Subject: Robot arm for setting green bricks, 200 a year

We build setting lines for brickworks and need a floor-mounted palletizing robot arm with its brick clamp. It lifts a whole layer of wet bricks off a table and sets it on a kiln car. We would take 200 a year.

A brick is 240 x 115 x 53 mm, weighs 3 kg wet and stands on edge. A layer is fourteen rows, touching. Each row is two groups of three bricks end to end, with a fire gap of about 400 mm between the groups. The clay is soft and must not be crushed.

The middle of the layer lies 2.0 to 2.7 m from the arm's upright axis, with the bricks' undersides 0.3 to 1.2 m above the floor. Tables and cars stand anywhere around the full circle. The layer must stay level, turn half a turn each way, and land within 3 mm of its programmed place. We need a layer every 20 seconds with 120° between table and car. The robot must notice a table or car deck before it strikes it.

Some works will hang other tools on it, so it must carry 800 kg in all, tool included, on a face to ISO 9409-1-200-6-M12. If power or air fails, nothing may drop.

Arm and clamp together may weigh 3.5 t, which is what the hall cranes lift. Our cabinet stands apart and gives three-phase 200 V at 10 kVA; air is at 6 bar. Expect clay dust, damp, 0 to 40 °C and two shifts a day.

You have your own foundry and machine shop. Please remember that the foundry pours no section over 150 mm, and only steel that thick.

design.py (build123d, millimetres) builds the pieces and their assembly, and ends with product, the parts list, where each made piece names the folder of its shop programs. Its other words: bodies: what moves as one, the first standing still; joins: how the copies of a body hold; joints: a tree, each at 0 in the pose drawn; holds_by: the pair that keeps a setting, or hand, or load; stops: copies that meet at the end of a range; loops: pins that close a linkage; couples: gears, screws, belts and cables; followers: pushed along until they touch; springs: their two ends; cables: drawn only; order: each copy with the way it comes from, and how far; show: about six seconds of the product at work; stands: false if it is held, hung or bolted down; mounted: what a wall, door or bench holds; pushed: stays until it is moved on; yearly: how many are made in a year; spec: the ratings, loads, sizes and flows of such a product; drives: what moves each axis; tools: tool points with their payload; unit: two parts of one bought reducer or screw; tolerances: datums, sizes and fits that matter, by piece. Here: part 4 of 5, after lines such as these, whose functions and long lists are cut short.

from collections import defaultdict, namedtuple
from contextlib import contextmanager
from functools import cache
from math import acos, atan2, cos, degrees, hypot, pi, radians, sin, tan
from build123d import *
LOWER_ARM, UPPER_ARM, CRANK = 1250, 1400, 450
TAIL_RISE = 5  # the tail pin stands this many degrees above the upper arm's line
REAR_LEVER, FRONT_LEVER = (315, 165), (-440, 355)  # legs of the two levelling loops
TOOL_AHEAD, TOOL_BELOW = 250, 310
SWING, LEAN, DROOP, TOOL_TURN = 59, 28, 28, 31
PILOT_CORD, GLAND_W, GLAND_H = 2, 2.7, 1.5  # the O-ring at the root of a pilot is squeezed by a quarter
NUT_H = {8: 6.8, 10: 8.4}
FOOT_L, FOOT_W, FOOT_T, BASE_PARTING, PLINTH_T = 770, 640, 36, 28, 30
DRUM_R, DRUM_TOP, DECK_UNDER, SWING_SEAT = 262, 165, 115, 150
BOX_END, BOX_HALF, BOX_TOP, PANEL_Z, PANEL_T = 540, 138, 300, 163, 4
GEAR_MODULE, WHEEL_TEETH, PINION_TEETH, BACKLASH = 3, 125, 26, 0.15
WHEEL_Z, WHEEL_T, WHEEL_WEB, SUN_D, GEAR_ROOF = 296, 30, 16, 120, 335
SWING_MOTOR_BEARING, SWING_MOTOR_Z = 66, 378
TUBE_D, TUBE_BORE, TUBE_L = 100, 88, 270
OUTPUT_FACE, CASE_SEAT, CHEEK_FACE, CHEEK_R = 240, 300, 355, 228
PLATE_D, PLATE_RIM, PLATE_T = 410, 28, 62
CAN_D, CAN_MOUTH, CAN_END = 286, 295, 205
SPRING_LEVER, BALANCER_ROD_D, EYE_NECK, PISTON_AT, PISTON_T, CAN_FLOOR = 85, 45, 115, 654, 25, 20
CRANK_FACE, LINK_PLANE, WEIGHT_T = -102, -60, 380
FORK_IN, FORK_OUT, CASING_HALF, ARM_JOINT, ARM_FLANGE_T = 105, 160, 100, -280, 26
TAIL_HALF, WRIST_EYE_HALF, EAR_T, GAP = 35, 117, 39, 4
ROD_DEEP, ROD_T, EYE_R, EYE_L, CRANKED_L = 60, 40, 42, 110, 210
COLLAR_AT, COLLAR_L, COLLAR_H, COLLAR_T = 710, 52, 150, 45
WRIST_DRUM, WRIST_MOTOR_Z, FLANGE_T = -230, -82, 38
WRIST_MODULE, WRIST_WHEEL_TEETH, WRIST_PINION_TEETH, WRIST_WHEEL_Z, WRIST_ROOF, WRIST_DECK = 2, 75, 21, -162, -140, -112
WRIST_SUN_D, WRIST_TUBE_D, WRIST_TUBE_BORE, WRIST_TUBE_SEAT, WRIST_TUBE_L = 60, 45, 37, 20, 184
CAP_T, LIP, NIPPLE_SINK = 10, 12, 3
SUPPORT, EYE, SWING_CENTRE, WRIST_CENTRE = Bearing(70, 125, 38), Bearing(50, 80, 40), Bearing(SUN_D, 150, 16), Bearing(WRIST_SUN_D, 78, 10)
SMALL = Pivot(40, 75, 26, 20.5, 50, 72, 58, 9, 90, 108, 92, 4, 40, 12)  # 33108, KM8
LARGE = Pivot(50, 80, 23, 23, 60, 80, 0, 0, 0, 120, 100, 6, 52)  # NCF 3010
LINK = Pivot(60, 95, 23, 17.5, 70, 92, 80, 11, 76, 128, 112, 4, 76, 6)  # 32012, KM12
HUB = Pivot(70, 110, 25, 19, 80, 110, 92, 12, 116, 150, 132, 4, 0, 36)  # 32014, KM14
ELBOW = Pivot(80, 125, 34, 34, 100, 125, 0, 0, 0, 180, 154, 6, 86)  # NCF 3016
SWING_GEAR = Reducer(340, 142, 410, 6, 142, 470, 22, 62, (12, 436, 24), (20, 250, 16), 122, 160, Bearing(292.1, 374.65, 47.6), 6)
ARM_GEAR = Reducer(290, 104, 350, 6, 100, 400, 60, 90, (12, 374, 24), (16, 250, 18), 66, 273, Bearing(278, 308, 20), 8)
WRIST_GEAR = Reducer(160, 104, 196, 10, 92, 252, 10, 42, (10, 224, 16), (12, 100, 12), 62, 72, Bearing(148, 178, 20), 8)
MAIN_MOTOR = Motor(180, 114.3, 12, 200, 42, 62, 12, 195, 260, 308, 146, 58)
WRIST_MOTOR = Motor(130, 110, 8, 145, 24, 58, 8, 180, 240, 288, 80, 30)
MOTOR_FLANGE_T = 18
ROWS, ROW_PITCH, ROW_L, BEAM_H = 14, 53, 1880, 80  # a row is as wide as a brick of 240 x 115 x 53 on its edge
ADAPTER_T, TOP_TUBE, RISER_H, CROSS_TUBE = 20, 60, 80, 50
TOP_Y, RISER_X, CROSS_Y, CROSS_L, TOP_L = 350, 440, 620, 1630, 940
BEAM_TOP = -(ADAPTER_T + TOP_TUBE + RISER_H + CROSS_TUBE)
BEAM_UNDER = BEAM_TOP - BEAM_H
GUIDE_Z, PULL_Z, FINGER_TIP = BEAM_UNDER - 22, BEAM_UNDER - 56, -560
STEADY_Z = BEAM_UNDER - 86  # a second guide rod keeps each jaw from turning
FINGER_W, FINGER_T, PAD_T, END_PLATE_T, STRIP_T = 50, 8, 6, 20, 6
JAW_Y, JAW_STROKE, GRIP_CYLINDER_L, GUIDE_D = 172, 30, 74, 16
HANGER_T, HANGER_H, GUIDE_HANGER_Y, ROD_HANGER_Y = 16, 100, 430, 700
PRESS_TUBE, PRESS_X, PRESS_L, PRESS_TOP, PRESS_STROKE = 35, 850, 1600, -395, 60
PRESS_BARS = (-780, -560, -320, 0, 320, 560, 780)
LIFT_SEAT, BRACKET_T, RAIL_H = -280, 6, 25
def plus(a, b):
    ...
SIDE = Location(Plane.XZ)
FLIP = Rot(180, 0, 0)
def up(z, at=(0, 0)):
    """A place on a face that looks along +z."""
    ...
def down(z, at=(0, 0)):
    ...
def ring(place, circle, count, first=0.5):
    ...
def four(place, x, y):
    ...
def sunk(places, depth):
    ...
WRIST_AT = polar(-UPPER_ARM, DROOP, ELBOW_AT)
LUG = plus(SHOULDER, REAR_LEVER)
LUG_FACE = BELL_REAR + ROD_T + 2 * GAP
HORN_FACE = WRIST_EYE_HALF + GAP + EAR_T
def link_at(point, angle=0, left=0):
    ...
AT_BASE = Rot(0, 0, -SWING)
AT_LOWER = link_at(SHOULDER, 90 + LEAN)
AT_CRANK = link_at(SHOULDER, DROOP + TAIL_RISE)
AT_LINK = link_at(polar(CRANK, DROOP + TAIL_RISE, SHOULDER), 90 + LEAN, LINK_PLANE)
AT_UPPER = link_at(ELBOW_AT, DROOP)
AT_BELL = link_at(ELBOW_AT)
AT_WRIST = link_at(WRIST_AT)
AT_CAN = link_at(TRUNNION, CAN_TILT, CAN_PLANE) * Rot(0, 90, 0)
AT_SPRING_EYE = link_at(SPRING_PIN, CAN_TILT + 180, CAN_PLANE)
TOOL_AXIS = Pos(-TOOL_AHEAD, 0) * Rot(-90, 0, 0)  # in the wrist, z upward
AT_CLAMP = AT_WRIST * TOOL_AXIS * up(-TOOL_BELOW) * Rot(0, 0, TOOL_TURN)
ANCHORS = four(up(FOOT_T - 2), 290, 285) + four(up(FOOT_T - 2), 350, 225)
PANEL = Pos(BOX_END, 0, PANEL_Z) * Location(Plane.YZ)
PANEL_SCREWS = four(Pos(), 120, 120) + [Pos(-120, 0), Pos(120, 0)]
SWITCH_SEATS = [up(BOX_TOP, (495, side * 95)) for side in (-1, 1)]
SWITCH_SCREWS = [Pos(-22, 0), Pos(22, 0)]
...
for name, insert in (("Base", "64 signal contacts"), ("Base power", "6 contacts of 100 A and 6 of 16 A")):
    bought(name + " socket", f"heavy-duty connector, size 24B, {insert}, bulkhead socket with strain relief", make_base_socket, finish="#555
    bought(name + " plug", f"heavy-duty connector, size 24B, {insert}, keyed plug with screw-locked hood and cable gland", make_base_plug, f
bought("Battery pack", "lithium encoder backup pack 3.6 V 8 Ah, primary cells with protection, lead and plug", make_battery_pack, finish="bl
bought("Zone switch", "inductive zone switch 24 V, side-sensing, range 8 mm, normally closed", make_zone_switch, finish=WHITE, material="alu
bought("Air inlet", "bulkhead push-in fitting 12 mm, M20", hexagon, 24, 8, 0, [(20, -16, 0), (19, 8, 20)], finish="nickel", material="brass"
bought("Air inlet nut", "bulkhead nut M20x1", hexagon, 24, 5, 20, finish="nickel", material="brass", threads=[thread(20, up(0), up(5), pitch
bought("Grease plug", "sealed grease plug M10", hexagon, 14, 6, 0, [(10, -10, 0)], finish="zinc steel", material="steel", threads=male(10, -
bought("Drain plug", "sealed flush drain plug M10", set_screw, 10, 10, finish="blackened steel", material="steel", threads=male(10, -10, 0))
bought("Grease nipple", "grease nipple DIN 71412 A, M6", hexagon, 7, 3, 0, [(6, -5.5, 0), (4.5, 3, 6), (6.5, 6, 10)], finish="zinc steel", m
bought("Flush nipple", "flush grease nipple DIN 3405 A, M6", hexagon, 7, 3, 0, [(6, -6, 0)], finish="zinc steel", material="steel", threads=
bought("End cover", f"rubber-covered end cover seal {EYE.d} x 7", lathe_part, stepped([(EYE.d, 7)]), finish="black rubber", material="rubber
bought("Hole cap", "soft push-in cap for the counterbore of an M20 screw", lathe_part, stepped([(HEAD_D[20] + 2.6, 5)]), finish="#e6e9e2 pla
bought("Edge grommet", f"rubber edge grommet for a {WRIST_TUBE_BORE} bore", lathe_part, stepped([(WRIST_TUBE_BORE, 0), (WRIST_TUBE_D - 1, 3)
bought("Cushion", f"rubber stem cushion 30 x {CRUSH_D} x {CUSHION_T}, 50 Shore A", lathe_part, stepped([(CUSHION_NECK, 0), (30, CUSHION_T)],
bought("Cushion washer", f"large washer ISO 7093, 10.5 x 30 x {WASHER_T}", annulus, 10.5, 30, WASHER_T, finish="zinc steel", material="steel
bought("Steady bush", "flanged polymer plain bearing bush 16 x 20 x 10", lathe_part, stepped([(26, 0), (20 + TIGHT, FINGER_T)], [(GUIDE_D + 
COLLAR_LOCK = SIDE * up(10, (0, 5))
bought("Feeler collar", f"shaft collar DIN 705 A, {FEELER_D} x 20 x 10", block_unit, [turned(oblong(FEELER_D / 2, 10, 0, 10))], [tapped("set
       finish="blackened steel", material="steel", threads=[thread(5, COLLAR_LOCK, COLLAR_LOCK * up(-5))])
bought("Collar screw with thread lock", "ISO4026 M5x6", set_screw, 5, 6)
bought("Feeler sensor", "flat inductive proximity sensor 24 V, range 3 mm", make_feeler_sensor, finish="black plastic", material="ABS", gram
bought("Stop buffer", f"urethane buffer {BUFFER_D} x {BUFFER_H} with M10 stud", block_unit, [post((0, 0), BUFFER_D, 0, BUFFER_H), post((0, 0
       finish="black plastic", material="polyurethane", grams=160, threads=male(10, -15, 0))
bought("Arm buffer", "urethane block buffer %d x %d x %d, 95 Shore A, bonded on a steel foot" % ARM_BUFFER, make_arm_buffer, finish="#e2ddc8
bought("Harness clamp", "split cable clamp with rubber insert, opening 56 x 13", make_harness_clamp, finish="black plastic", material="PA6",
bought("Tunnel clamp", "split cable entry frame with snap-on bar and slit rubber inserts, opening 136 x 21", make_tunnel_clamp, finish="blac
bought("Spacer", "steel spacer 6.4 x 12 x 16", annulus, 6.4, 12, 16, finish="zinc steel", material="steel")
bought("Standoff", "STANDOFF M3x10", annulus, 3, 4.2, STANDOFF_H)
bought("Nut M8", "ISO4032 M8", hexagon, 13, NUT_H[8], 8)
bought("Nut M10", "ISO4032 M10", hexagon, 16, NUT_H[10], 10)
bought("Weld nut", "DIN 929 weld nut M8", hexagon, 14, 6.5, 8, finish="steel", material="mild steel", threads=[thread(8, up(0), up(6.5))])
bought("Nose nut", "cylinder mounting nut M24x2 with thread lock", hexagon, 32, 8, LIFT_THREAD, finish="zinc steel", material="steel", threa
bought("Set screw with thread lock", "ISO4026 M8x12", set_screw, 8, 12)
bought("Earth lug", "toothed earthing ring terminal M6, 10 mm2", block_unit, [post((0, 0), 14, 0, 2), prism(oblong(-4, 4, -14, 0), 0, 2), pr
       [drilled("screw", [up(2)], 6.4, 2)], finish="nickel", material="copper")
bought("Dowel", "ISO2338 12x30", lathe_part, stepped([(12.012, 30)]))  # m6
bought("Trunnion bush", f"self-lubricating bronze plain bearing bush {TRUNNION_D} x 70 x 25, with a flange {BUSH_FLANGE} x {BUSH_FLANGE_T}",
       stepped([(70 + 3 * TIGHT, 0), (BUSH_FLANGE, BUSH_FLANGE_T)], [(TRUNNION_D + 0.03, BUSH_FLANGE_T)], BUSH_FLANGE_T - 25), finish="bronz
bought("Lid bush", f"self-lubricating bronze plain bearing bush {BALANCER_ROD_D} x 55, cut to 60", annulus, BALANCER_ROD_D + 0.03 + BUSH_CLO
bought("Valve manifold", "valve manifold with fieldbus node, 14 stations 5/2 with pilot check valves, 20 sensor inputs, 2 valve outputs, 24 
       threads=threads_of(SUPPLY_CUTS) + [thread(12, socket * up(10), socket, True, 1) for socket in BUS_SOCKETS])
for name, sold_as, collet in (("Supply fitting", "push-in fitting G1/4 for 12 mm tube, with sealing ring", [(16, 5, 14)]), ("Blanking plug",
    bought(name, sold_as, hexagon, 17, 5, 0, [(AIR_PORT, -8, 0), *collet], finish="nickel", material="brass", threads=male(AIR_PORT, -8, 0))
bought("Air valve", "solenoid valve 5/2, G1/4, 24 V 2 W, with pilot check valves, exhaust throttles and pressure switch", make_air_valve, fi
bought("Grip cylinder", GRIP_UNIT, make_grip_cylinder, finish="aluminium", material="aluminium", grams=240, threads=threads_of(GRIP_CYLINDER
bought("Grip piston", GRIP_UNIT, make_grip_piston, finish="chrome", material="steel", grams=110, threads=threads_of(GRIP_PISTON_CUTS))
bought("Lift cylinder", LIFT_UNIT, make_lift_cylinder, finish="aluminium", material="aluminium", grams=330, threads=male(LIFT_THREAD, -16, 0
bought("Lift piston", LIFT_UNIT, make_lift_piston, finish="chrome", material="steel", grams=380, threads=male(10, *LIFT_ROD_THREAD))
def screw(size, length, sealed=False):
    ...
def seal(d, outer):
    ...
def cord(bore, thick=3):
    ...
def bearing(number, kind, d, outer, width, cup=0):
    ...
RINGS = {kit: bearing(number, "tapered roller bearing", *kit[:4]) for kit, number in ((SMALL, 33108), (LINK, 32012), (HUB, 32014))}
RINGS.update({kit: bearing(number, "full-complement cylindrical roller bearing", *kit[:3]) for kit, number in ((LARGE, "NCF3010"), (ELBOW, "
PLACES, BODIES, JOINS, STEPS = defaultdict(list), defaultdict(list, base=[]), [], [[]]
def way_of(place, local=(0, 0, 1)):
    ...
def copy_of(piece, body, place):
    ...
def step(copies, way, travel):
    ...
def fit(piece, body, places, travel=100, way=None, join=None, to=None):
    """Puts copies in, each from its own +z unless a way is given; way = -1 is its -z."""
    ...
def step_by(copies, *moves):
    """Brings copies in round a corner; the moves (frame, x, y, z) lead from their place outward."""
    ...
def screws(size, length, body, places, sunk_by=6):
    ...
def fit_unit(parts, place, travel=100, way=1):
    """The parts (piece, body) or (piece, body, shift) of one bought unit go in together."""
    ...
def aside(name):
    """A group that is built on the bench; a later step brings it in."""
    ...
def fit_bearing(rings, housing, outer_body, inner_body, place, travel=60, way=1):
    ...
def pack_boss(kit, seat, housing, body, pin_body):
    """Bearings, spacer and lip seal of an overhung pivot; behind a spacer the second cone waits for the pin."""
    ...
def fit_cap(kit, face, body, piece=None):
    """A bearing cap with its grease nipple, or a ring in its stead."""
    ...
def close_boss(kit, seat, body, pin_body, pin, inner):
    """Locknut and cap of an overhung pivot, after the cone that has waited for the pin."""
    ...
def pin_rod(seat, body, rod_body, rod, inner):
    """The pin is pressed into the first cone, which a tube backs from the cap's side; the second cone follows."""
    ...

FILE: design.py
def pack_fork(kit, centre, half, ear, spigot, fork, body, pin_body, pin, near_ring=None):
    """Seal, bearing and cap in each ear of a fork; on the far side a sleeve stands for the pin's collar."""
    at_bearing = half - spigot - kit.width
    piece, length = ("Elbow sleeve", ELBOW_BEARING - CASING_HALF) if kit is ELBOW else ("Large sleeve", GAP + LIP)
    fit(piece, pin_body, centre * FLIP * up(at_bearing - length), 150)
    sides = ((centre, near_ring), (centre * FLIP, None))
    for side, cap_piece in sides:
        fit(seal(kit.sleeve, kit.seal), body, side * up(half - ear + 1), 190 if cap_piece else ear + 5, None, "press", fork)
        JOINS.append([fit_bearing(RINGS[kit], fork, body, pin_body, side * up(at_bearing), 190 if cap_piece else 130), pin, "press"])
    for side, cap_piece in sides:  # the caps come last, so that an anvil reaches the pin's far end while each bearing is pressed on
        fit_cap(kit, side * up(half), body, cap_piece)


def fit_reducer(name, gear, place, case_body, carrier_body, more=()):
    """A reducer with its two O-rings; gives the case and what more is in the unit."""
    parts = [(name + " reducer case", case_body), (name + " reducer carrier", carrier_body), *[(name + " reducer bearing", case_body, up(track[0][1])) for track in bearing_tracks(gear)], *more]
    copies = fit_unit(parts, place)
    bore, z = case_seal(gear)
    STEPS[-1].append({"put": [copy_of(cord(bore), case_body, place * up(z))], "in_place": "opened"})
    fit(cord(gear.face_ring), carrier_body, place * up(1.2), 15, -1)
    for drain in drain_cuts(gear)[:1]:
        fit("Drain plug", case_body, place * drain.places[0] * up(-1), 15)
    return copies[0], copies[4:]


def build_motor(name, motor, place, body, rotor_body, turn=0):
    """A motor on the bench; gives stator, rotor and the place of the shaft's shoulder."""
    stator, rotor, *_ = fit_unit([(name + " motor stator", body), (name + " motor rotor", rotor_body, Rot(0, 0, turn)), (name + " motor brake", body), (name + " motor encoder", body)], place)
    return [stator, rotor], place * Rot(0, 0, turn) * up(-SHAFT_SHOULDER)


PLUG_TURNS = {"swing motor": 45, "lower arm motor": -125, "upper arm motor": 125}


def mount_motor(group, motor, place, body, travel):
    fit(cord(motor.pilot, PILOT_CORD), body, place * up(-GLAND_H / 2), 10)
    step(["@" + group], way_of(place), travel)
    fit(screw(motor.screw, 35, sealed=True), body, ring(place * up(MOTOR_FLANGE_T), motor.circle, 4), 43)
    power, signal = motor_sockets(motor)
    fit("Main power plug" if motor is MAIN_MOTOR else "Power plug", body, place * power * Rot(0, 0, PLUG_TURNS.get(group, 0)), 12)
    fit("Encoder plug", body, place * signal, 12)


def drive_through_input_gear(axis, motor_name, motor, gear_name, place, body, turn=0):
    with aside(axis + " motor"):
        by, shoulder = build_motor(motor_name, motor, place, body, axis + " rotor", turn)
        pinion = fit(gear_name + " reducer input gear", axis + " rotor", shoulder, 70, -1)
        screws(8, DRAW_SCREW[gear_name], axis + " rotor", [shoulder * down(SHAFT_SHOULDER - motor.shaft_l + 12 - DRAW_SCREW[gear_name])])
    mount_motor(axis + " motor", motor, place, body, 190)
    return by, pinion


UPWARD, DOWNWARD = (0, 0, 1), (0, 0, -1)
# ---------------------------------------------------------------- base, swing gear and head
at_stop = AT_BASE * STOP_SEAT

with aside("head"):
    swing_case, (sun,) = fit_reducer("Swing", SWING_GEAR, up(SWING_SEAT), "head", "base", [("Swing reducer sun gear", "centre gear", up(WHEEL_Z - SWING_SEAT) * Rot(0, 0, SWING_MOTOR_BEARING))])
    PLACES["Swing reducer carrier"][0] *= AT_BASE
    at_wheel = up(WHEEL_Z) * Rot(0, 0, SWING_MOTOR_BEARING)
    wheel = fit("Centre gear", "centre gear", at_wheel)
    screws(8, 30, "centre gear", [at_wheel * s for s in WHEEL_SCREWS])
    fit("Centre sleeve", "centre gear", at_wheel * up(WHEEL_WEB))
    _, inner = fit_unit(list(zip(bearing(61824, "deep groove ball bearing", *SWING_CENTRE), ("head", "centre gear"))), up(GEAR_ROOF + 2))
    JOINS.append([inner, sun, "press"])
    head = fit("Turning head", "head", Pos(), 200)
    screws(12, 55, "head", ring(down(SWING_SEAT + SWING_GEAR.flange_from + SWING_SCREW_SINK), *SWING_GEAR.case_screws[1:]))
    fit(seal(TUBE_D, 130), "head", down(372), 30, -1, "press", head)
    striker = fit("Striker", "head", STRIKER_SEAT, 60, None, "press", head)
HARNESS_PLATES = {"base": AT_BASE * down(DECK_UNDER - 10), "head": down(HUB_TOP + 16 + HARNESS_PLATE.t)}
for body, at_plate in HARNESS_PLATES.items():
    with aside(body + " harness plate"):
        fit("Harness grommet", body, at_plate * up(HARNESS_PLATE.t), 10, None, "glue", fit("Harness plate", body, at_plate))
with aside("swing axis"):  # on trestles, which leave the base's underside free
    base = fit("Base", "base", AT_BASE)
    buffers = fit("Stop buffer", "base", [AT_BASE * s for s in STOP_BUFFERS], 20)
    stop = fit("Swing stop", "swing stop", at_stop * up(0.5))
    fit("Stop post", "base", at_stop, 140, None, "press", base)
    step(["@head"], UPWARD, 300)
    screws(20, 60, "base", ring(AT_BASE * down(DECK_UNDER), *SWING_GEAR.out_screws[1:]))
    fit(cord(TUBE_D, PILOT_CORD), "base", AT_BASE * down(DECK_UNDER + GLAND_H / 2), 10)
    fit("Cable tube", "base", AT_BASE * up(DECK_UNDER), 280, -1)
    step(["@base harness plate"], DOWNWARD, 40)
    screws(6, 25, "base", [AT_BASE * s * up(10 + HARNESS_PLATE.t) for s in TUBE_SCREWS])
plinth = fit("Plinth", "base", AT_BASE * up(-PLINTH_T))
step(["@swing axis"], UPWARD, 300)
# The anchors go 250 into the foundation, and are drawn only down to the floor
bought("Floor anchor", "bonded floor anchor M20 with nut and washer", hexagon, 30, 19, 0, [(20, 2 - FOOT_T - PLINTH_T, 24), (37, 0, 3)], finish="blackened steel", material="steel", threads=male(20, 2 - FOOT_T - PLINTH_T, 0))
anchors = [copy_of("Floor anchor", "base", AT_BASE * at) for at in ANCHORS]
for anchor, at in zip(anchors, ANCHORS):
    step_by([anchor], (AT_BASE, 0, 0, 60 + PLINTH_T), (AT_BASE, at.position.X, at.position.Y, 0))
fit("Spacer", "head", [up(HUB_TOP) * s for s in HARNESS_SCREWS], 20)
step_by(["@head harness plate"], (Pos(), 0, 0, 40), (Pos(), 250, 500, 0))
screws(6, 30, "head", [up(HUB_TOP + 16 + HARNESS_PLATE.t) * s for s in HARNESS_SCREWS])
at_bracket = HEAD_BRACKET_SEAT * up(HEAD_BRACKET_T)
fit("Harness bracket", "head", at_bracket, 30)
screws(6, 16, "head", [at_bracket * s for s in HEAD_BRACKET_SCREWS])
at_head_clamp = at_bracket * HEAD_CLAMP_SEAT
fit("Tunnel clamp", "head", at_head_clamp, 30)
screws(6, 35, "head", [at_head_clamp * s * up(FRAME_T) for s in FRAME_SCREWS])
fit("Arm buffer", "head", ARM_BUFFERS, 30)
screws(8, 20, "head", [seat * s * up(BUFFER_FOOT) for seat in ARM_BUFFERS for s in ARM_BUFFER_SCREWS], 34)
fit("Stop buffer", "head", LINK_BUFFER, 20)
fit("Swing dog", "head", DOG_SEAT, 30)
screws(10, 40, "head", [DOG_SEAT * s * up(SWING_DOG.t) for s in DOG_SCREWS])
step_by([copy_of("Grease plug", "head", port) for port in HEAD_PORTS[:2]], (Pos(), 0, 0, 70), (Pos(), 500, 300, 0))
fit("Grease plug", "head", HEAD_PORTS[2], 20)
with aside("swing motor"):
    swing_by, shoulder = build_motor("Main", MAIN_MOTOR, SWING_MOTOR_SEAT, "head", "swing rotor", SWING_MOTOR_BEARING + 180 / PINION_TEETH)
    swing_pinion = fit("Swing pinion", "swing rotor", shoulder * up(-PINION_L), 70, -1)
    fit("End washer", "swing rotor", shoulder * down(20 - PINION_L), 30)
    screws(8, 20, "swing rotor", [shoulder * down(20 - END_WASHER_T - PINION_L)])
mount_motor("swing motor", MAIN_MOTOR, SWING_MOTOR_SEAT, "head", 120)

# ---------------------------------------------------------------- shoulder
with aside("lower arm"):
    lower_arm = fit("Lower arm", "lower arm", AT_LOWER)
    fit_bearing(bearing("BS2-2214-2RS", "sealed spherical roller bearing", *SUPPORT), lower_arm, "lower arm", "crank", AT_LOWER * down(FOOT_RIGHT + SUPPORT.width))
    fit("End cover", "lower arm", AT_LOWER * up(OUTPUT_FACE - 8, SPRING_PIN_AT), 20, None, "press", lower_arm)
    fit("Grease nipple", "lower arm", AT_LOWER * ELBOW_NIPPLE, 10)
    fit("Stop buffer", "lower arm", AT_LOWER * ARM_BOSS, 20)
step_by(["@lower arm"], (AT_LOWER, 0, 0, -20), (AT_LOWER, 700, 0, 0))
crank = fit("Crank", "crank", AT_CRANK, 600, way_of(AT_CRANK, (1, 0, 0)))
fit("Stop buffer", "crank", AT_CRANK * CRANK_BUFFER, 20)
fit("Crank journal", "crank", AT_CRANK * up(JOURNAL_SINK - OUTPUT_FACE), 250, -1, "press", crank)
SHOULDER_MOTORS = [cheek * up(OUTPUT_FACE + ARM_GEAR.flange_to + PLATE_T) for cheek in CHEEKS]
SHOULDER_DRIVES = {}
for axis, body, cheek, turn, at_motor in zip(("lower arm", "upper arm"), ("lower arm", "crank"), CHEEKS, (90 + LEAN, -DROOP - TAIL_RISE), SHOULDER_MOTORS):
    with aside(axis + " reducer"):
        case, _ = fit_reducer("Arm", ARM_GEAR, cheek * up(OUTPUT_FACE), "head", body)
        PLACES["Arm reducer carrier"][-1] *= Rot(0, 0, turn)
    step([f"@{axis} reducer"], way_of(cheek), 150)
    screws(16, 110, body, ring(cheek * Rot(0, 0, turn) * up(OUTPUT_FACE + ARM_GEAR.length - 17), *ARM_GEAR.out_screws[1:]))
    at_plate = at_motor * up(-PLATE_T)
    fit("Motor plate", "head", at_plate)
    screws(12, 70, "head", [at_plate * s for s in sunk(PLATE_SCREWS, 12)])
    fit("Grease plug", "head", [at_plate * s for s in PLATE_PORTS], 20)
    SHOULDER_DRIVES[axis] = (*drive_through_input_gear(axis, "Main", MAIN_MOTOR, "Arm", at_motor, "head"), case)
fit("Motor guard", "head", SHOULDER_MOTORS[0] * up(MAIN_MOTOR.end))
screws(6, 16, "head", [SHOULDER_MOTORS[0] * up(MAIN_MOTOR.end + GUARD_T) * s for s in GUARD_SCREWS])

# ---------------------------------------------------------------- elbow, drive link and counterweight
casing = fit("Elbow casing", "upper arm", AT_UPPER, 300, way_of(AT_LOWER, (1, 0, 0)))
elbow_shaft = fit("Elbow shaft", "upper arm", AT_UPPER, 330, None, "press", casing)
pack_fork(ELBOW, AT_LOWER * Pos(LOWER_ARM, 0), FORK_OUT, FORK_OUT - FORK_IN, FORK_OUT - ELBOW_END, lower_arm, "lower arm", "upper arm", elbow_shaft, "Elbow ring")
with aside("drive link"):
    link = fit("Drive link", "drive link", AT_LINK)
    link_rings = pack_boss(LINK, AT_LINK * LINK_SEAT, link, "drive link", "crank")
step(["@drive link"], way_of(AT_UPPER, (1, 0, 0)), 250)
close_boss(LINK, AT_LINK * LINK_SEAT, "drive link", "crank", fit("Crank pin", "crank", AT_LINK * LINK_SEAT, 220, -1, "press", crank), link_rings)
at_tail = AT_LINK * Pos(LOWER_ARM, 0)
pack_fork(LARGE, at_tail, LINK_HALF, EAR_T, FORK_SPIGOT, link, "drive link", "upper arm", fit("Tail pin", "upper arm", at_tail, 160, None, "press", casing))
with aside("bell crank"):
    bell = fit("Bell crank", "bell crank", AT_BELL)
    hub_rings, front_rings, rear_rings = (pack_boss(kit, AT_BELL * seat, bell, "bell crank", pin_body) for kit, seat, pin_body in
                                          ((HUB, BELL_HUB_SEAT, "upper arm"), (SMALL, BELL_FRONT_SEAT, "overhead rod"), (SMALL, BELL_REAR_SEAT, "lower rod")))
step(["@bell crank"], way_of(AT_BELL), 130)
close_boss(HUB, AT_BELL * BELL_HUB_SEAT, "bell crank", "upper arm", elbow_shaft, hub_rings)
at_weight = AT_CRANK * up(-OUTPUT_FACE)
fit("Counterweight", "crank", at_weight, 100, -1)
screws(20, 150, "crank", [at_weight * up(WEIGHT_GRIP, at) for at in WEIGHT_SCREWS], 26)
fit("Hole cap", "crank", [AT_CRANK * up(CRANK_FACE - 9, at) for at in WEIGHT_SCREWS], 15, None, "press", crank)
at_joint = AT_UPPER * ARM_FLANGE
fit("Dowel", "upper arm", [at_joint * s * down(15) for s in ARM_DOWELS], 30, None, "press", casing)
upper_arm = fit("Upper arm", "upper arm", AT_UPPER, 60, way_of(AT_UPPER, (-1, 0, 0)))
screws(12, 50, "upper arm", [at_joint * s * down(-ARM_FLANGE_T) for s in ARM_SCREWS])

# ---------------------------------------------------------------- wrist and levelling rods
at_output = AT_WRIST * TOOL_AXIS * up(FLANGE_T - TOOL_BELOW)
with aside("wrist housing"):
    wrist = fit("Wrist housing", "wrist", AT_WRIST)
    horn_rings = pack_boss(SMALL, AT_WRIST * HORN_SEAT, wrist, "wrist", "overhead rod")
    fit("Harness clamp", "wrist", AT_WRIST * WRIST_CLAMP_SEAT, 30)
    screws(6, 65, "wrist", [AT_WRIST * WRIST_CLAMP_SEAT * s * up(CLAMP_H) for s in CLAMP_SCREWS])
    fit("Grease plug", "wrist", [AT_WRIST * s for s in WRIST_PORTS], 20)
    fit(seal(WRIST_TUBE_D, 62), "wrist", AT_WRIST * TOOL_AXIS * down(WRIST_ROOF + 22), 120, None, "press", wrist)
    at_coupling = AT_WRIST * COUPLING_SEAT * up(COUPLING_T)
    fit("Coupling bracket", "wrist", at_coupling, 30)
    screws(6, 16, "wrist", [at_coupling * s for s in COUPLING_SCREWS])
    for piece, at in (("Air inlet", AIR_COUPLING), ("Bus socket", BUS_COUPLING)):
        fit(piece, "wrist", at_coupling * at, 30)
        fit(piece + " nut", "wrist", at_coupling * at * down(-COUPLING_T), 30)
    WRIST_PLUGS = [at_coupling * BUS_COUPLING * end for end in (down(-8), up(4))]
    fit("Bus plug", "wrist", WRIST_PLUGS, 12)
step(["@wrist housing"], way_of(AT_UPPER, (-1, 0, 0)), 200)
pack_fork(LARGE, AT_WRIST, HORN_FACE, EAR_T, FORK_SPIGOT, wrist, "wrist", "upper arm", fit("Wrist pin", "upper arm", AT_WRIST, 330, None, "press", upper_arm))
with aside("wrist reducer"):
    _, (wrist_sun,) = fit_reducer("Wrist", WRIST_GEAR, at_output, "wrist", "clamp", [("Wrist reducer centre gear", "wrist gear", up(WRIST_WHEEL_Z + TOOL_BELOW - FLANGE_T) * Rot(0, 0, 90))])
    _, inner = fit_unit(list(zip(bearing(61812, "deep groove ball bearing", *WRIST_CENTRE), ("wrist", "wrist gear"))), AT_WRIST * TOOL_AXIS * up(WRIST_ROOF + 2), 20)
    JOINS.append([inner, wrist_sun, "press"])
    PLACES["Wrist reducer carrier"][0] *= Rot(0, 0, TOOL_TURN)
step(["@wrist reducer"], DOWNWARD, 100)
screws(10, 55, "wrist", ring(at_output * down(WRIST_GEAR.flange_from), *WRIST_GEAR.case_screws[1:]))
wrist_by, wrist_pinion = drive_through_input_gear("tool turn", "Wrist", WRIST_MOTOR, "Wrist", AT_WRIST * WRIST_MOTOR_SEAT, "wrist", 90)
with aside("tool flange"):
    flange = fit("Tool flange", "clamp", AT_CLAMP)
    wrist_tube = fit("Wrist tube", "clamp", AT_CLAMP * up(WRIST_TUBE_SEAT), 50, None, "press", flange)
    fit("Dowel", "clamp", AT_CLAMP * TOOL_DOWEL * up(-15), 30, None, "press", flange)
step(["@tool flange"], DOWNWARD, WRIST_TUBE_L)
screws(12, 35, "clamp", [AT_CLAMP * s for s in sunk(FLANGE_SCREWS, 12)])
fit("Edge grommet", "clamp", [AT_CLAMP * down(8), AT_CLAMP * up(WRIST_TUBE_SEAT + WRIST_TUBE_L)], 15, None, "glue", [flange, wrist_tube])
lug_rings = pack_boss(SMALL, LUG_SEAT, head, "head", "lower rod")
at_overhead = link_at(plus(WRIST_AT, FRONT_LEVER), DROOP, HORN_FACE + GAP + ROD_T / 2)
for piece, at_rod, ends in (("Lower rod", link_at(LUG, 90 + LEAN, LUG_FACE - GAP - ROD_T / 2), ((LUG_SEAT, "head", lug_rings), (AT_BELL * BELL_REAR_SEAT, "bell crank", rear_rings))),
                            ("Overhead rod", at_overhead, ((AT_WRIST * HORN_SEAT, "wrist", horn_rings), (AT_BELL * BELL_FRONT_SEAT, "bell crank", front_rings)))):
    fit("Small sleeve", piece.lower(), [seat * up(-GAP) for seat, _, _ in ends], 20, -1)
    rod = fit(piece, piece.lower(), at_rod, 150, UPWARD)
    for seat, body, rings in ends:
        pin_rod(seat, body, piece.lower(), rod, rings)
collar = [at_overhead * Pos(COLLAR_AT, 0) * side * up(ROD_T / 2 - 1 - COLLAR_SLOT) for side in (Pos(), FLIP)]
fit("Collar half", "overhead rod", collar, 30, None, "clamp", rod)
screws(10, 55, "overhead rod", [half * up(COLLAR_T - 11, (0, COLLAR_SCREW)) for half in collar])

# ---------------------------------------------------------------- balancer: closed in a press, and its eye tightened on the rod
at_rod, at_lid = AT_SPRING_EYE * Rot(0, 90, 0), AT_CAN * down(CAN_MOUTH + LID_T)
with aside("balancer"):
    spring_rod = fit("Balancer rod", "balancer rod", at_rod)
    piston = fit("Balancer piston", "balancer rod", at_rod * down(PISTON_AT + PISTON_T), 650, None, "press", spring_rod)
    springs = [fit(piece, "balancer can", at_lid * up(LID_T + LID_SPIGOT), 600, -1) for piece in ("Inner spring", "Outer spring")]
    lid = fit("Balancer lid", "balancer can", at_lid, 300, -1)
    fit("Lid bush", "balancer can", at_lid, 300, -1, "press", lid)
    can = fit("Balancer can", "balancer can", AT_CAN, 500, -1)
    screws(10, 50, "balancer can", [AT_CAN * s * up(LID_T) for s in LID_SCREWS])
    fit("Trunnion bush", "balancer can", [AT_CAN * s for s in CAN_PIVOTS], 40, None, "press", can)
    fit("Grease plug", "balancer can", AT_CAN * CAN_PORT, 20)
    at_eye = AT_SPRING_EYE * up(-EYE.width / 2)
    eye = fit("Balancer eye", "balancer rod", at_eye, 60, way_of(at_eye, (-1, 0, 0)))
    fit("Set screw with thread lock", "balancer rod", at_eye * EYE_LOCK * up(-1.5), 20)
    fit_bearing(bearing("SL045010", "sealed double-row cylindrical roller bearing", *EYE), eye, "balancer rod", "lower arm", at_eye)
step(["@balancer"], way_of(at_rod), 700)
fit("Trunnion pin", "head", [seat * down(12) for seat in TRUNNION_SEATS], 72, -1)
screws(8, 30, "head", [p for seat in TRUNNION_SEATS for p in ring(seat * up(6), TRUNNION_CIRCLE, 6)])
# An M20 jacking screw in the can's floor brings the eye in line with its pin, and is taken out again
step_by([copy_of("Balancer pin", "lower arm", AT_LOWER * up(PIN_LOCK_Z, SPRING_PIN_AT))], (SIDE, 0, 0, -190), (SIDE, 146, -82, 0), (SIDE, 0, 0, -80), (SIDE, 700, 0, 0))
fit(bought("Lock screw with thread lock", "dog-point set screw ISO 4028 M10x25", set_screw, 10, 25, 7, finish="blackened steel", material="steel", threads=male(10, -20, 0)),
    "lower arm", AT_LOWER * PIN_LOCK * up(EYE.d / 2 - LOCK_DEPTH + 25), 90)

# ---------------------------------------------------------------- covers and connector panel
with aside("hatch cover"):
    fit("Hatch cover", "lower arm", AT_LOWER * HATCH)
    fit("Harness clamp", "lower arm", AT_LOWER * HATCH * FLIP, 30)
    screws(6, 60, "lower arm", [AT_LOWER * HATCH * s * down(-CLAMP_H) for s in CLAMP_SCREWS])
step(["@hatch cover"], way_of(AT_LOWER * HATCH), 70)
screws(6, 16, "lower arm", [AT_LOWER * HATCH * s * up(HATCH_COVER.t) for s in HATCH_SCREWS])
fit("Zone switch", "base", [AT_BASE * seat for seat in SWITCH_SEATS], 30)
screws(6, 30, "base", [AT_BASE * seat * s * up(18) for seat in SWITCH_SEATS for s in SWITCH_SCREWS], 40)
at_panel, CONNECTORS = AT_BASE * PANEL, ("Base power", "Base", "Base power")
at_board = at_panel * BOARD_AT * down(PANEL_T - STANDOFF_H)
at_tunnel = AT_BASE * TUNNEL_CLAMP_SEAT
fit("Tunnel clamp", "base", at_tunnel, 270)
screws(6, 40, "base", [at_tunnel * s * up(FRAME_T) for s in FRAME_SCREWS])
fit("Earth lug", "base", AT_BASE * EARTH_SEAT, 110)
screws(6, 12, "base", [AT_BASE * EARTH_SEAT * up(2)])
with aside("connector panel"):
    panel = fit("Connector panel", "base", at_panel)
    fit("Standoff", "base", [at_panel * BOARD_AT * s * down(PANEL_T) for s in BOARD_HOLES], 20, -1, "press", panel)
    fit("Battery board", "base", at_board, 30)
    screws(3, 8, "base", [at_board * s * up(BOARD_T) for s in BOARD_HOLES])
    fit("Battery pack", "base", at_panel * PACK_AT * FLIP, 30)
    screws(4, 10, "base", [at_panel * PACK_AT * s * down(-6) for s in PACK_SCREWS])
    for name, at in zip(CONNECTORS, SOCKETS):
        fit(name + " socket", "base", at_panel * at * up(PANEL_T), 40)
    screws(4, 10, "base", [at_panel * at * s * up(PANEL_T + 5) for at in SOCKETS for s in SOCKET_SCREWS])
    fit("Air inlet", "base", at_panel * AIR_INLET * up(PANEL_T), 30)
    fit("Air inlet nut", "base", at_panel * AIR_INLET * FLIP, 30)
step(["@connector panel"], way_of(at_panel), 60)
screws(6, 16, "base", [at_panel * s * up(PANEL_T) for s in PANEL_SCREWS])
for name, at in zip(CONNECTORS, SOCKETS):
    fit(name + " plug", "base", at_panel * at * up(PANEL_T + 28), 40)
screws(6, 30, "base", [at_panel * at * s * up(PANEL_T + 46) for at in SOCKETS for s in HOOD_SCREWS])

# ---------------------------------------------------------------- clamp
HALVES = [AT_CLAMP, AT_CLAMP * Rot(0, 0, 180)]  # each has its end plates toward its own -y
ALONG = Rot(0, 0, 90)


def upright(half, y, x=0):
    """An upright plate of a half whose inner face lies y from the middle."""
    return half * SIDE * up(y, (x, 0))


def grip_place(half, x):
    return upright(half, ROW_L / 2 - FINGER_T, x) * Pos(0, PULL_Z) * Rot(0, 180, 0)


with aside("clamp frame"):
    cross = fit("Cross beam", "clamp", [half * Pos(0, -CROSS_Y, BEAM_TOP + CROSS_TUBE / 2) for half in HALVES])
    for beam, at in zip(cross, PLACES["Cross beam"]):
        inside = CROSS_TUBE / 2 - CROSS_BEAM.wall
        fit("Nut bar", "clamp", at * up(NUT_BAR.h / 2 - inside), 1250, way_of(at, (1, 0, 0)), "weld", beam)  # two plug welds
        for end in (-1, 1):
            fit("Weld nut", "clamp", at * down(inside, (end * RAIL_END, RAIL_Y)), 60, way_of(at, (end, 0, 0)), "weld", beam)
    sides = fit("Side beam", "clamp", [half * Pos(CROSS_L / 2 - 30, 0, BEAM_TOP + CROSS_TUBE / 2) * ALONG for half in HALVES])
    risers = fit("Riser beam", "clamp", [half * Pos(RISER_X, 0, BEAM_TOP + CROSS_TUBE + RISER_H / 2) * ALONG for half in HALVES])
    tops = fit("Top beam", "clamp", [half * Pos(0, -TOP_Y, -ADAPTER_T - TOP_TUBE / 2) for half in HALVES])
    adapter = fit("Adapter plate", "clamp", AT_CLAMP * up(-ADAPTER_T))
    JOINS += [[a, b, "weld"] for these, those in ((sides, cross), (risers, cross), (tops, risers), ([adapter], tops)) for a in these for b in those]
    for half, top, beam, near_risers in zip(HALVES, tops, cross, (risers, risers[::-1])):
        for end, riser in zip((1, -1), near_risers):
            outward = way_of(half, (end, 0, 0))
            fit("Corner post", "clamp", half * Pos(end * (TOP_L + CORNER_POST.h) / 2, -TOP_Y, -ADAPTER_T - TOP_TUBE / 2) * Rot(0, 90, 0), 50, outward, "weld", top)
            JOINS.append([fit("Gusset", "clamp", half * Pos(end * RISER_X + GUSSET.t / 2, -TOP_Y - TOP_TUBE / 2, -ADAPTER_T - TOP_TUBE) * Rot(0, 0, -90) * SIDE, 80, UPWARD, "weld", riser), top, "weld"])
            fit("Lift bracket", "clamp", half * Pos(end * CROSS_L / 2, -CROSS_Y, LIFT_SEAT) * Rot(0, 0, 90 - 90 * end), 50, outward, "weld", beam)
    fit("Centring ring", "clamp", AT_CLAMP, 30, None, "press", adapter)
step(["@clamp frame"], DOWNWARD, 100)
screws(12, 45, "clamp", [AT_CLAMP * s * up(ADAPTER_T) for s in TOOL_SCREWS])
with aside("rows"):
    fit("Hanger", "clamp", [AT_CLAMP * Pos(0, y, BEAM_UNDER - HANGER_H / 2) for y in HANGERS_Y[1:-1]])
    fit("Row beam", "clamp", [AT_CLAMP * Pos(x, 0, BEAM_TOP - BEAM_H / 2) * ALONG for x in ROW_X])
    screws(6, 12, "clamp", [AT_CLAMP * up(BEAM_UNDER + BEAM_WALL, (x, y)) for x in HANGER_X for y in HANGERS_Y[1:-1]], BEAM_H)
step(["@rows"], DOWNWARD, 100)
screws(8, 20, "clamp", [AT_CLAMP * down(BEAM_TOP - BEAM_WALL, (x, y)) for x in ROW_X for y in (-CROSS_Y, CROSS_Y)], BEAM_H)
JAWS = {f"finger {len(ROW_X) * h + k + 1}": (half, x) for h, half in enumerate(HALVES) for k, x in enumerate(ROW_X)}
for jaw, (half, x) in JAWS.items():
    with aside(jaw):
        finger = fit("Moving finger", jaw, upright(half, JAW_Y, x))
        fit("Finger slider", jaw, upright(half, JAW_Y, x) * Pos(0, GUIDE_Z), 20, -1, "solder", finger)  # silver-brazed with a torch
        fit("Steady bush", jaw, upright(half, JAW_Y, x) * Pos(0, STEADY_Z), 20, -1, "press", finger)
        fit("Finger pad", jaw, upright(half, JAW_Y + FINGER_T, x), 20, None, "glue", finger)
    step(["@" + jaw], DOWNWARD, 100)

fit("Guide rod", "clamp", [upright(AT_CLAMP, -GUIDE_L / 2, x) * Pos(0, z) for x in ROW_X for z in (GUIDE_Z, STEADY_Z)], ROW_L)
for half in HALVES:
    fit("End hanger", "clamp", half * Pos(0, ROD_HANGER_Y, BEAM_UNDER - HANGER_H / 2), 260, way_of(half, (0, 1, 0)))
    screws(6, 12, "clamp", [half * up(BEAM_UNDER + BEAM_WALL, (x, ROD_HANGER_Y)) for x in HANGER_X], BEAM_H)
GRIPS, FEELERS = {}, {}
for jaw, (half, x) in JAWS.items():
    at_pull = upright(half, 0, x) * Pos(0, PULL_Z)
    step_by([copy_of("Nut M8", jaw, at_pull * up(JAW_Y + FINGER_T))], (at_pull, 0, 0, 30), (at_pull, ROW_PITCH / 2, 0, 0), (at_pull, 0, -300, 0))
    fit("Pull rod", jaw, at_pull * up(JAW_Y), 800)
    fit("Nut M8", jaw, at_pull * up(ROW_L / 2 - FINGER_T - GRIP_ROD_END - NUT_H[8]), 30)
    GRIPS[jaw] = fit_unit([("Grip cylinder", "clamp"), ("Grip piston", jaw)], grip_place(half, x), 30, -1)
RAILS = [half * Pos(0, RAIL_Y - CROSS_Y, BEAM_TOP + CROSS_TUBE + RAIL_H) for half in HALVES]
for half, rail in zip(HALVES, RAILS):
    fixed_fingers = fit("Fixed finger", "clamp", [upright(half, ROW_L / 2 - FINGER_T, x) for x in ROW_X], 30)
    fit("Finger pad", "clamp", [upright(half, ROW_L / 2 - FINGER_T - PAD_T, x) for x in ROW_X], 20, -1, "glue", fixed_fingers)
    fit("End plate", "clamp", [upright(half, ROW_L / 2, x) for x in ROW_X], 30)
    screws(12, 45, "clamp", [upright(half, ROW_L / 2 + END_PLATE_T, x) * BEAM_PORT for x in ROW_X])
    at_strip = upright(half, ROW_L / 2 + END_PLATE_T)
    fit("Top strip", "clamp", at_strip, 30)
    screws(8, 20, "clamp", [at_strip * up(STRIP_T, (x, 0)) * STRIP_SCREW for x in ROW_X])
    fit("Bottom strip", "clamp", at_strip, 30)
    screws(6, 50, "clamp", [at_strip * up(STRIP_T, (x, 0)) * s for x in ROW_X for s in CYLINDER_SCREWS])
    blocks = [half * Pos(x, FEELER_BLOCK.length / 2 - ROW_L / 2 - END_PLATE_T, PULL_Z) * Rot(0, 0, -90) for x in (-FEELER_X, FEELER_X)]
    block_copies = fit("Feeler block", "clamp", blocks, 60, DOWNWARD)
    screws(6, 20, "clamp", [at_strip * up(STRIP_T, (x, 0)) * s for x in (-FEELER_X, FEELER_X) for s in FEELER_SCREWS])
    for block, seat in zip(block_copies, (at * FEELER_SEAT for at in blocks)):
        feeler = f"feeler {len(FEELERS) + 1}"
        feeler_rod = fit("Feeler rod", feeler, seat * down(FEELER_HEAD[1]), FEELER_L, -1)
        at_collar = seat * down(-FEELER_BLOCK.h - FEELER_LIFT)
        FEELERS[feeler] = seat, block, feeler_rod, fit("Feeler collar", feeler, at_collar, 200)
        fit("Collar screw with thread lock", feeler, at_collar * COLLAR_LOCK * up(1), 10)
        fit("Feeler sensor", "clamp", seat, 20)
        screws(3, 12, "clamp", [seat * s * up(6) for s in SENSOR_SCREWS])
    fit("Valve rail", "clamp", rail * up(-RAIL_H / 2), 50)
    screws(8, 40, "clamp", [rail * Pos(x, 0) for x in (-RAIL_END, RAIL_END)])
    fit("Valve manifold", "clamp", rail, 50)
    passes_on = rail is RAILS[1]  # air and bus end at the near manifold
    for port, socket, used in zip(SUPPLY_CUTS[0].places, BUS_SOCKETS, (True, passes_on)):
        fit("Supply fitting" if used else "Blanking plug", "clamp", rail * port, 20)
        fit("Bus plug" if used else "Bus terminator", "clamp", rail * socket, 12)
    fit("Air valve", "clamp", [rail * Pos(x, 0) for x in VALVES_X], 50)
    screws(8, 70, "clamp", [rail * up(VALVE_H, (x, 0)) for x in VALVE_HOLES])
LIFTS = four(AT_CLAMP * up(LIFT_SEAT), PRESS_X, CROSS_Y)
lift_by = [fit_unit([("Lift cylinder", "clamp"), ("Lift piston", "hold-down")], at, 200) for at in LIFTS][0]
fit("Nose nut", "clamp", [at * down(-BRACKET_T) for at in LIFTS], 170)
with aside("hold-down frame"):
    at_press = AT_CLAMP * up(PRESS_TOP - PRESS_TUBE / 2)
    sides = fit("Press side", "hold-down", [at_press * Pos(x, 0) * ALONG for x in (-PRESS_X, PRESS_X)])
    JOINS += [[bar, side, "weld"] for bar in fit("Press bar", "hold-down", [at_press * Pos(0, y) for y in PRESS_BARS]) for side in sides]
    fit("Crush sleeve", "hold-down", [at * down(SLEEVE_TOP) for at in LIFTS], 60)
    fit("Cushion", "hold-down", [at * side for at in LIFTS for side in (up(SLEEVE_TOP - CUSHION_T), down(SLEEVE_TOP - CRUSH_L + CUSHION_T))], 20)
fit("Nut M10", "hold-down", [at * down(SLEEVE_TOP + WASHER_T + NUT_H[10]) for at in LIFTS], 90)  # these level the frame
fit("Cushion washer", "hold-down", [at * down(SLEEVE_TOP + WASHER_T) for at in LIFTS], 90)
step(["@hold-down frame"], DOWNWARD, 300)
fit("Cushion washer", "hold-down", [at * down(SLEEVE_TOP - CRUSH_L) for at in LIFTS], 20)
fit("Nut M10", "hold-down", [at * down(SLEEVE_TOP - CRUSH_L - WASHER_T) for at in LIFTS], 20)

# ================================================================ harness and air
CABLES = []
SOCKET_BACK = PANEL_T - 22
BLACK, BLUE, ORANGE, GREY = "black rubber", "#2f8fd0 plastic", "#ef6a45 plastic", "#77797c plastic"


def on_floor(place):
    """Where a place lies above the floor, on which the plinth stands."""
    return list((up(PLINTH_T) * place).position)


def path(body, frame, *points):
    return [(body, (frame * Pos(*point)).position) for point in points]


def cable(d, finish, *paths):
    """A cable passes each point along the arc through it and its neighbours."""
    points = sum(paths, [])
    chords = [b - a for (_, a), (_, b) in zip(points, points[1:])]
    ways = [(a / a.dot(a) + b / b.dot(b)).normalized() for a, b in zip(chords[:1] + chords, chords + chords[-1:])]
    CABLES.append({"d": d, "finish": finish, "through": [[body, [round(v, 1) for v in on_floor(Pos(*point))], [round(v, 3) for v in way]] for (body, point), way in zip(points, ways)]})


def from_socket(socket, x, y):
    return path("base", at_panel * SOCKETS[socket], (x, y, SOCKET_BACK), (x, y, -30))


# Each lead's place in the tunnel's clamp, in the round bundle in the cable tube, and in the head's clamp
LANES = {"lower arm motor": (-57, 0, -22, -57), "wrist motor": (-40, -21, -15, -30), "lower arm encoder": (-29, 17, -20, -41), "wrist encoder": (-20, -26, -4, -19), "swing encoder": (-11, -2, 0, 12),
         "bus": (-2, -26, 5, -10), "swing motor": (13, 16, 0, 27), "upper arm encoder": (28, 17, 20, 42), "upper arm motor": (43, 0, 22, 57), "air": (60, -21, 16, 1)}


def up_the_swing(lead):
    """Between the two clamps 0.75 m of each lead takes the swing's twist; all are robot cables and hose, rated for 360 degrees a metre each way."""
    lane, x, y, head_lane = LANES[lead]
    return (path("base", at_tunnel, *[(lane, 0, z) for z in (FRAME_T + 12, FRAME_T, 0, -12)]) + path("base", AT_BASE, (x + 70, y, 35 + x), (x + 22, y, 64 + x), (x, y, 114 + x), (x, y, 150))
            + path("base", Rot(0, 0, -SWING / 2), (x, y, 260)) + path("head", Pos(), (x, y, 380), (0.7 * x - 38, 0.2 * y + 0.8 * head_lane, 476 + 0.4 * x))
            + path("head", at_head_clamp, *[(-head_lane, 0, z) for z in (FRAME_T + 6, FRAME_T, 0, -6)]))


def into_angled_plug(k):
    return path("head", PLACES["Main power plug"][k] * ANGLE_OUTLET, (0, 0, 8), (0, 0, 0))


def into_plug(body, place, motor, socket, *points):
    """Points are taken from the plug's end: z out of it, y along the motor toward its encoder."""
    return path(body, place * motor_sockets(motor)[socket] * up(PLUG_L), *points, (0, 0, 8), (0, 0, 0))


def along_the_arms(lane):
    """Four leads cross shoulder and wrist pivot on their axes; a loop in the elbow casing pays out as the arm stretches."""
    w = 14 * lane
    return (path("head", SIDE, (-232 - w, 546 - 0.4 * w, w + 8), (-268, 700, w)) + path("lower arm", AT_LOWER, (0, 10, w), (220, 40, w), (470, 8, w), *[(HATCH.position.X + x, HATCH.position.Y + CLAMP_EYE, w) for x in (-20, 20)], (980, 35, w), (1105, 62, w))
            + path("upper arm", AT_UPPER, (-135, -20, w), (-109, 54, w), (-100, 123, w), (-147, 163, w), (-204, 149, w), (-290, 99, w), (-520, 90, w), (-740, 73, w), (-900, 56 + 0.7 * w, 0.7 * w), (-1060, 38 + w, -10), (-1165, 28 + w, -56), (-1250, 30 + w, -135))
            + path("wrist", AT_WRIST, (8, 6 + w, -202), (0.6 * w - 94, 4 + 0.8 * w, -224)) + path("wrist", AT_WRIST * WRIST_CLAMP_SEAT, *[(x, w, CLAMP_EYE) for x in (-22, -14, 14, 22)]))


POWER, SIGNAL, SECOND_POWER = range(3)
cable(20, BLACK, from_socket(SECOND_POWER, -5, -43), up_the_swing("swing motor"), path("head", Pos(), (-206, 34, 525), (-228, 52, 600), (-166, 66, 666), (-84, 68, 680), (-16, 65, 652)), into_angled_plug(0))
cable(8, GREY, from_socket(SIGNAL, 8, -20), up_the_swing("swing encoder"), path("head", Pos(), (-172, 12, 511), (-176, 22, 556), (-110, 22, 586), (30, 14, 596)), into_plug("head", SWING_MOTOR_SEAT, MAIN_MOTOR, SIGNAL, (-6, -14, 42)))
for k, (axis, at_motor, side, power) in enumerate(zip(SHOULDER_DRIVES, SHOULDER_MOTORS, (1, -1), ((POWER, 0, -43), (SECOND_POWER, 5, -22))), 1):
    cable(20, BLACK, from_socket(*power), up_the_swing(axis + " motor"), path("head", SIDE, (-194, 504, side * 75), (-221, 518, side * 128), (-208, 554, side * 212), (-172, 594, side * 298), (-163, 682, side * 403)), into_angled_plug(k))
    cable(8, GREY, from_socket(SIGNAL, -8 * side, -8), up_the_swing(axis + " encoder"), path("head", SIDE, (-216, 484, side * 70), (-204, 503, side * 178), (-156, 572, side * 300), (-200, 625, side * 470), (-255, 700, side * 610)),
          into_plug("head", at_motor, MAIN_MOTOR, SIGNAL, (side * 5, -14, 38)))
cable(12, BLACK, from_socket(POWER, 6, -22), up_the_swing("wrist motor"), along_the_arms(0.5), path("wrist", AT_WRIST, (-142, 39, -20), (-152, 52, 56), (-200, 60, 83), (-241, 63, 61)),
      into_plug("wrist", AT_WRIST * WRIST_MOTOR_SEAT, WRIST_MOTOR, POWER))
cable(8, GREY, from_socket(SIGNAL, -8, -20), up_the_swing("wrist encoder"), along_the_arms(1.5), path("wrist", AT_WRIST, (-162, 70, -30), (-200, 126, 34), (-238, 168, 32)),
      into_plug("wrist", AT_WRIST * WRIST_MOTOR_SEAT, WRIST_MOTOR, SIGNAL))
INLET_TOP = VALVE_H + 14


def out_of(body, place, z):
    """The straight start of a lead that leaves a fitting of this length."""
    return path(body, place, (0, 0, z), (0, 0, z + 6))


cable(12, BLUE, path("base", at_panel * AIR_INLET, (0, 0, PANEL_T - 16), (0, 0, -15), (3, -12, -51), (20, -56, -73), (34, -112, -76), (34, -150, -115)), up_the_swing("air"), along_the_arms(-1.5),
      out_of("wrist", at_coupling * AIR_COUPLING * FLIP, 16)[::-1])
cable(8, BLACK, from_socket(SIGNAL, 0, -32), up_the_swing("bus"), along_the_arms(-0.5), out_of("wrist", WRIST_PLUGS[0], PLUG_L)[::-1])
# The clamp's own air and bus leads go down the wrist tube; nearly a metre of each is free to twist with the tool
cable(12, BLUE, out_of("wrist", at_coupling * AIR_COUPLING, 20), path("wrist", AT_WRIST * TOOL_AXIS, (64, -53, -15), (7, -66, -22), (-18, -33, -69), (0, -6, -108)),
      path("clamp", AT_CLAMP, (3, 5, 10), (4, 26, -62), (4, 110, -114), (2, 350, -114), (0, 480, -60)), path("clamp", RAILS[1], (0, 78, 128), (0, 22, 122), (0, 0, INLET_TOP + 12), (0, 0, INLET_TOP)))
cable(8, BLACK, out_of("wrist", WRIST_PLUGS[1], PLUG_L), path("wrist", AT_WRIST * TOOL_AXIS, (66, -62, 16), (30, -56, 26), (10, 2, -6), (0, 6, -108)),
      path("clamp", AT_CLAMP, (-3, -5, 10), (2, 16, -72), (30, 110, -126), (95, 350, -114)), out_of("clamp", RAILS[1] * BUS_SOCKETS[0], PLUG_L)[::-1])
for seat, side in zip(SWITCH_SEATS, (-1, 1)):
    cable(5, GREY, path("base", AT_BASE * seat, (0, 0, 0), (0, 0, -20), (0, 0, -40)), path("base", at_panel * SOCKETS[SIGNAL], (side * 50 + 8, 62, -62), (side * 14, 44, -48), (side * 8, 42, -27), (side * 8, 42, SOCKET_BACK)))
for finish, x in (("#b02a22 plastic", 0), ("black plastic", 2.5)):  # the battery's plus and minus
    cable(2, finish, path("base", at_panel * PACK_AT * Pos(x, 0), (0, -17, -12), (0, -24, -12), (0, -42, -28)), path("base", at_board * Pos(x, 0), (4, -36, 32), (*BOARD_PACK_AT, 16), (*BOARD_PACK_AT, BOARD_T)))
cable(5, GREY, path("base", at_board, (*BOARD_LEAD_AT, BOARD_T), (*BOARD_LEAD_AT, 18), (-12, 16, 46)), path("base", at_panel * SOCKETS[SIGNAL], (22, -5, -58), (2, 18, -40), (0, 20, -25), (0, 20, SOCKET_BACK)))
cable(6, "#8fb82a plastic", from_socket(POWER, 0, 30), path("base", AT_BASE * EARTH_SEAT, (0, -58, 18), (0, -30, 4), (0, -24, 4)))  # protective earth
# Leads to the cabinet and the air main
for socket, d, side in zip(SOCKETS, (30, 20, 30), (-1, 1, 3)):
    cable(d, BLACK, path("base", at_panel * socket, (0, 0, PANEL_T + 118), (0, 0, 135), (-5, -24, 215), (-70, -105, 290 + 20 * side), (-220, d / 2 - 152, 270 + 30 * side), (-480, d / 2 - 152 - PLINTH_T, 120 + 30 * side)))
cable(12, BLUE, path("base", at_panel * AIR_INLET, (0, 0, PANEL_T + 20), (0, 0, 27), (-25, -5, 72), (-125, -55, 105), (-160, -170, 150), (-110, -236, 260), (0, -244, 420)))

# Clamp: two tubes to each finger's cylinder, air and valve leads to the hold-down's valves, two tubes to each of its cylinders
for half, rail in zip(HALVES, RAILS):
    for k, (port_x, _) in enumerate(MANIFOLD_PORTS):
        port = GRIP_PORTS[1 - k % 2]
        x, y = ROW_X[k // 2] - ROW_PITCH / 2, FINGER_T - ROW_L / 2 + port.position.Z + 66
        cable(8, (ORANGE, BLUE)[k % 2], path("clamp", rail, (port_x, 0, INLET_TOP), (port_x, 0, INLET_TOP + 10), (0.94 * port_x + 0.06 * x, -28, INLET_TOP + 48), (0.7 * port_x + 0.3 * x, -95, INLET_TOP + 42)),
              path("clamp", half, (0.15 * port_x + 0.85 * x, y + 15, -115), (x, y, BEAM_TOP + 20), (x, y, BEAM_TOP - 10), (x, y, BEAM_UNDER + 20), (x, y - 10, BEAM_UNDER - 8), (x + 4, y - 32, BEAM_UNDER - 20)),
              out_of("clamp", grip_place(half, ROW_X[k // 2]) * port, 20)[::-1])
    # Sensor leads to the manifold's inputs: one from each finger's cylinder, each feeler and each lift cylinder
    for row_x, inlet in zip(ROW_X, SENSOR_INPUTS):
        x, y = row_x - ROW_PITCH / 2, FINGER_T - ROW_L / 2 + 6
        cable(3, GREY, out_of("clamp", rail * inlet, 0), path("clamp", half, (0.7 * inlet.position.X + 0.3 * x, -760, -140), (x, -860, BEAM_TOP + 10), (x, -895, BEAM_TOP - 25), (x + 2, y + 5, BEAM_UNDER), (x + 7, y, PULL_Z + GRIP_HALF)))
    for way, inlet in zip((-1, 1), SENSOR_INPUTS[ROWS:]):
        cable(3, GREY, out_of("clamp", rail * inlet, 0), path("clamp", half, (way * 440, -780, -165), (way * 390, -885, -270), *[(way * FEELER_X, -904, PULL_Z + z) for z in (36, 26)]))
    for way, start in ((-1, 52 - VALVES_X[1]), (1, MANIFOLD_L / 2)):
        cable(4, GREY, path("clamp", rail, (way * start, 10, 25), (way * (start + 15), 10, 25), (way * (PRESS_X - 35), 18, 25)),
              path("clamp", half, *[(way * PRESS_X, -CROSS_Y, LIFT_SEAT + LIFT_L + z) for z in (8, 0)]))
    for x0, x1 in ((-MANIFOLD_L / 2, VALVES_X[0] + 52), (VALVES_X[0] - 52, VALVES_X[1] + 52)):
        cable(10, BLUE, path("clamp", rail, (x0, 0, 18), (x1, 0, 18)))
        cable(5, BLACK, path("clamp", rail, (x0, 0, 40), (x1, 0, 40)))
    cable(8, ORANGE, path("clamp", rail, (-712, -20, 40), (-712, -30, 40), (-745, -62, 75), (-850, -40, 108), (-930, 10, 45)), path("clamp", half, (-912, -CROSS_Y, -150), (-880, -CROSS_Y, -160), (-PRESS_X - 19, -CROSS_Y, -160)))
    for finish, k, z in ((ORANGE, 0, -160), (BLUE, 1, -262)):
        cable(8, finish, path("clamp", rail, (-568 - 24 * k, 20, 40), (-568 - 24 * k, 30, 40), (-530 - 20 * k, 72 + 12 * k, 72), (-400, 85 + 12 * k, 90), (0, 150 + 12 * k, 70), (200, 110 + 12 * k, 170 - 60 * k), (440, 70 + 12 * k, 90),
                                  (690, 80 + 20 * k, 95 - 30 * k), (830, 105 + 25 * k, 20 - 20 * k)), path("clamp", half, (PRESS_X, 62 - CROSS_Y, z + 12), (PRESS_X, 29 - CROSS_Y, z), (PRESS_X, 19 - CROSS_Y, z)))
for rail, half, bow in zip(RAILS, HALVES, ([(-690, -560, 50), (-755, -430, 146), (-855, -340, 122), (-915, -300, 30), (-915, -330, -120)], [(-735, -610, 10), (-810, -520, -20), (-850, -480, -140)])):
    cable(10, BLUE, path("clamp", rail, (-690, 0, VALVE_H + 36), (-690, 0, VALVE_H + 46)), path("clamp", half, *bow, (-862, -520, -245), (-PRESS_X, 29 - CROSS_Y, -262), (-PRESS_X, 19 - CROSS_Y, -262)))
# Air and bus, from the far manifold to the near one
cable(12, BLUE, out_of("clamp", RAILS[1] * Pos(*SUPPLY_PORTS[1]), INLET_TOP), path("clamp", RAILS[1], (84, 18, 120), (130, 70, 118)),
      path("clamp", AT_CLAMP, (-190, 480, -80), (-235, 350, -125), (-235, -370, -125), (-235, -475, -60), (-190, -535, 37), (-125, -585, 66), (-40, -625, 22)), out_of("clamp", RAILS[0], INLET_TOP)[::-1])
cable(8, BLUE, out_of("clamp", RAILS[1] * BUS_SOCKETS[1], PLUG_L), path("clamp", AT_CLAMP, (-255, 350, -139), (-255, -330, -139), (-150, -480, -112)), out_of("clamp", RAILS[0] * BUS_SOCKETS[0], PLUG_L)[::-1])

def copies(piece):
    shape = SHAPES[piece]()
    return [up(PLINTH_T) * place * shape for place in PLACES[piece]]


if __name__ == "__main__":
    assembly = Compound(children=[
        *copies("Swing reducer case"),  # Swing reducer case
        *copies("Swing reducer carrier"),  # Swing reducer carrier
        *copies("Swing reducer bearing"),  # Swing reducer bearing
        *copies("Swing reducer sun gear"),  # Swing reducer sun gear
        *copies("O-ring 405"),  # O-ring 405
        *copies("O-ring 160"),  # O-ring 160
        *copies("Drain plug"),  # Drain plug
        *copies("Centre gear"),  # Centre gear
        *copies("Screw M8x30 with thread lock"),  # Screw M8x30 with thread lock
        *copies("Centre sleeve"),  # Centre sleeve
        *copies("Bearing 61824 outer ring"),  # Bearing 61824 outer ring
        *copies("Bearing 61824 inner ring"),  # Bearing 61824 inner ring
        *copies("Turning head"),  # Turning head
        *copies("Screw M12x55"),  # Screw M12x55
        *copies("Lip seal 100x130"),  # Lip seal 100x130
        *copies("Striker"),  # Striker
        *copies("Harness plate"),  # Harness plate
        *copies("Harness grommet"),  # Harness grommet
        *copies("Plinth"),  # Plinth
        *copies("Base"),  # Base
        *copies("Stop buffer"),  # Stop buffer
        *copies("Swing stop"),  # Swing stop
        *copies("Stop post"),  # Stop post
        *copies("Tunnel clamp"),  # Tunnel clamp
        *copies("Harness bracket"),  # Harness bracket
        *copies("Screw M6x35"),  # Screw M6x35
        *copies("Screw M6x40"),  # Screw M6x40
        *copies("Screw M20x60"),  # Screw M20x60
        *copies("O-ring 100"),  # O-ring 100
        *copies("Cable tube"),  # Cable tube
        *copies("Screw M6x25 with thread lock"),  # Screw M6x25 with thread lock
        *copies("Floor anchor"),  # Floor anchor
        *copies("Spacer"),  # Spacer
        *copies("Screw M6x30"),  # Screw M6x30
        *copies("Arm buffer"),  # Arm buffer
        *copies("Swing dog"),  # Swing dog
        *copies("Screw M10x40"),  # Screw M10x40
        *copies("Grease plug"),  # Grease plug
        *copies("Main motor stator"),  # Main motor stator
        *copies("Main motor rotor"),  # Main motor rotor
        *copies("Main motor brake"),  # Main motor brake
        *copies("Main motor encoder"),  # Main motor encoder
        *copies("Swing pinion"),  # Swing pinion
        *copies("End washer"),  # End washer
        *copies("Screw M8x20 with thread lock"),  # Screw M8x20 with thread lock
        *copies("O-ring 114"),  # O-ring 114
        *copies("Screw M12x35 with thread sealant"),  # Screw M12x35 with thread sealant
        *copies("Main power plug"),  # Main power plug
        *copies("Encoder plug"),  # Encoder plug
        *copies("Lower arm"),  # Lower arm
        *copies("Bearing BS2-2214-2RS outer ring"),  # Bearing BS2-2214-2RS outer ring
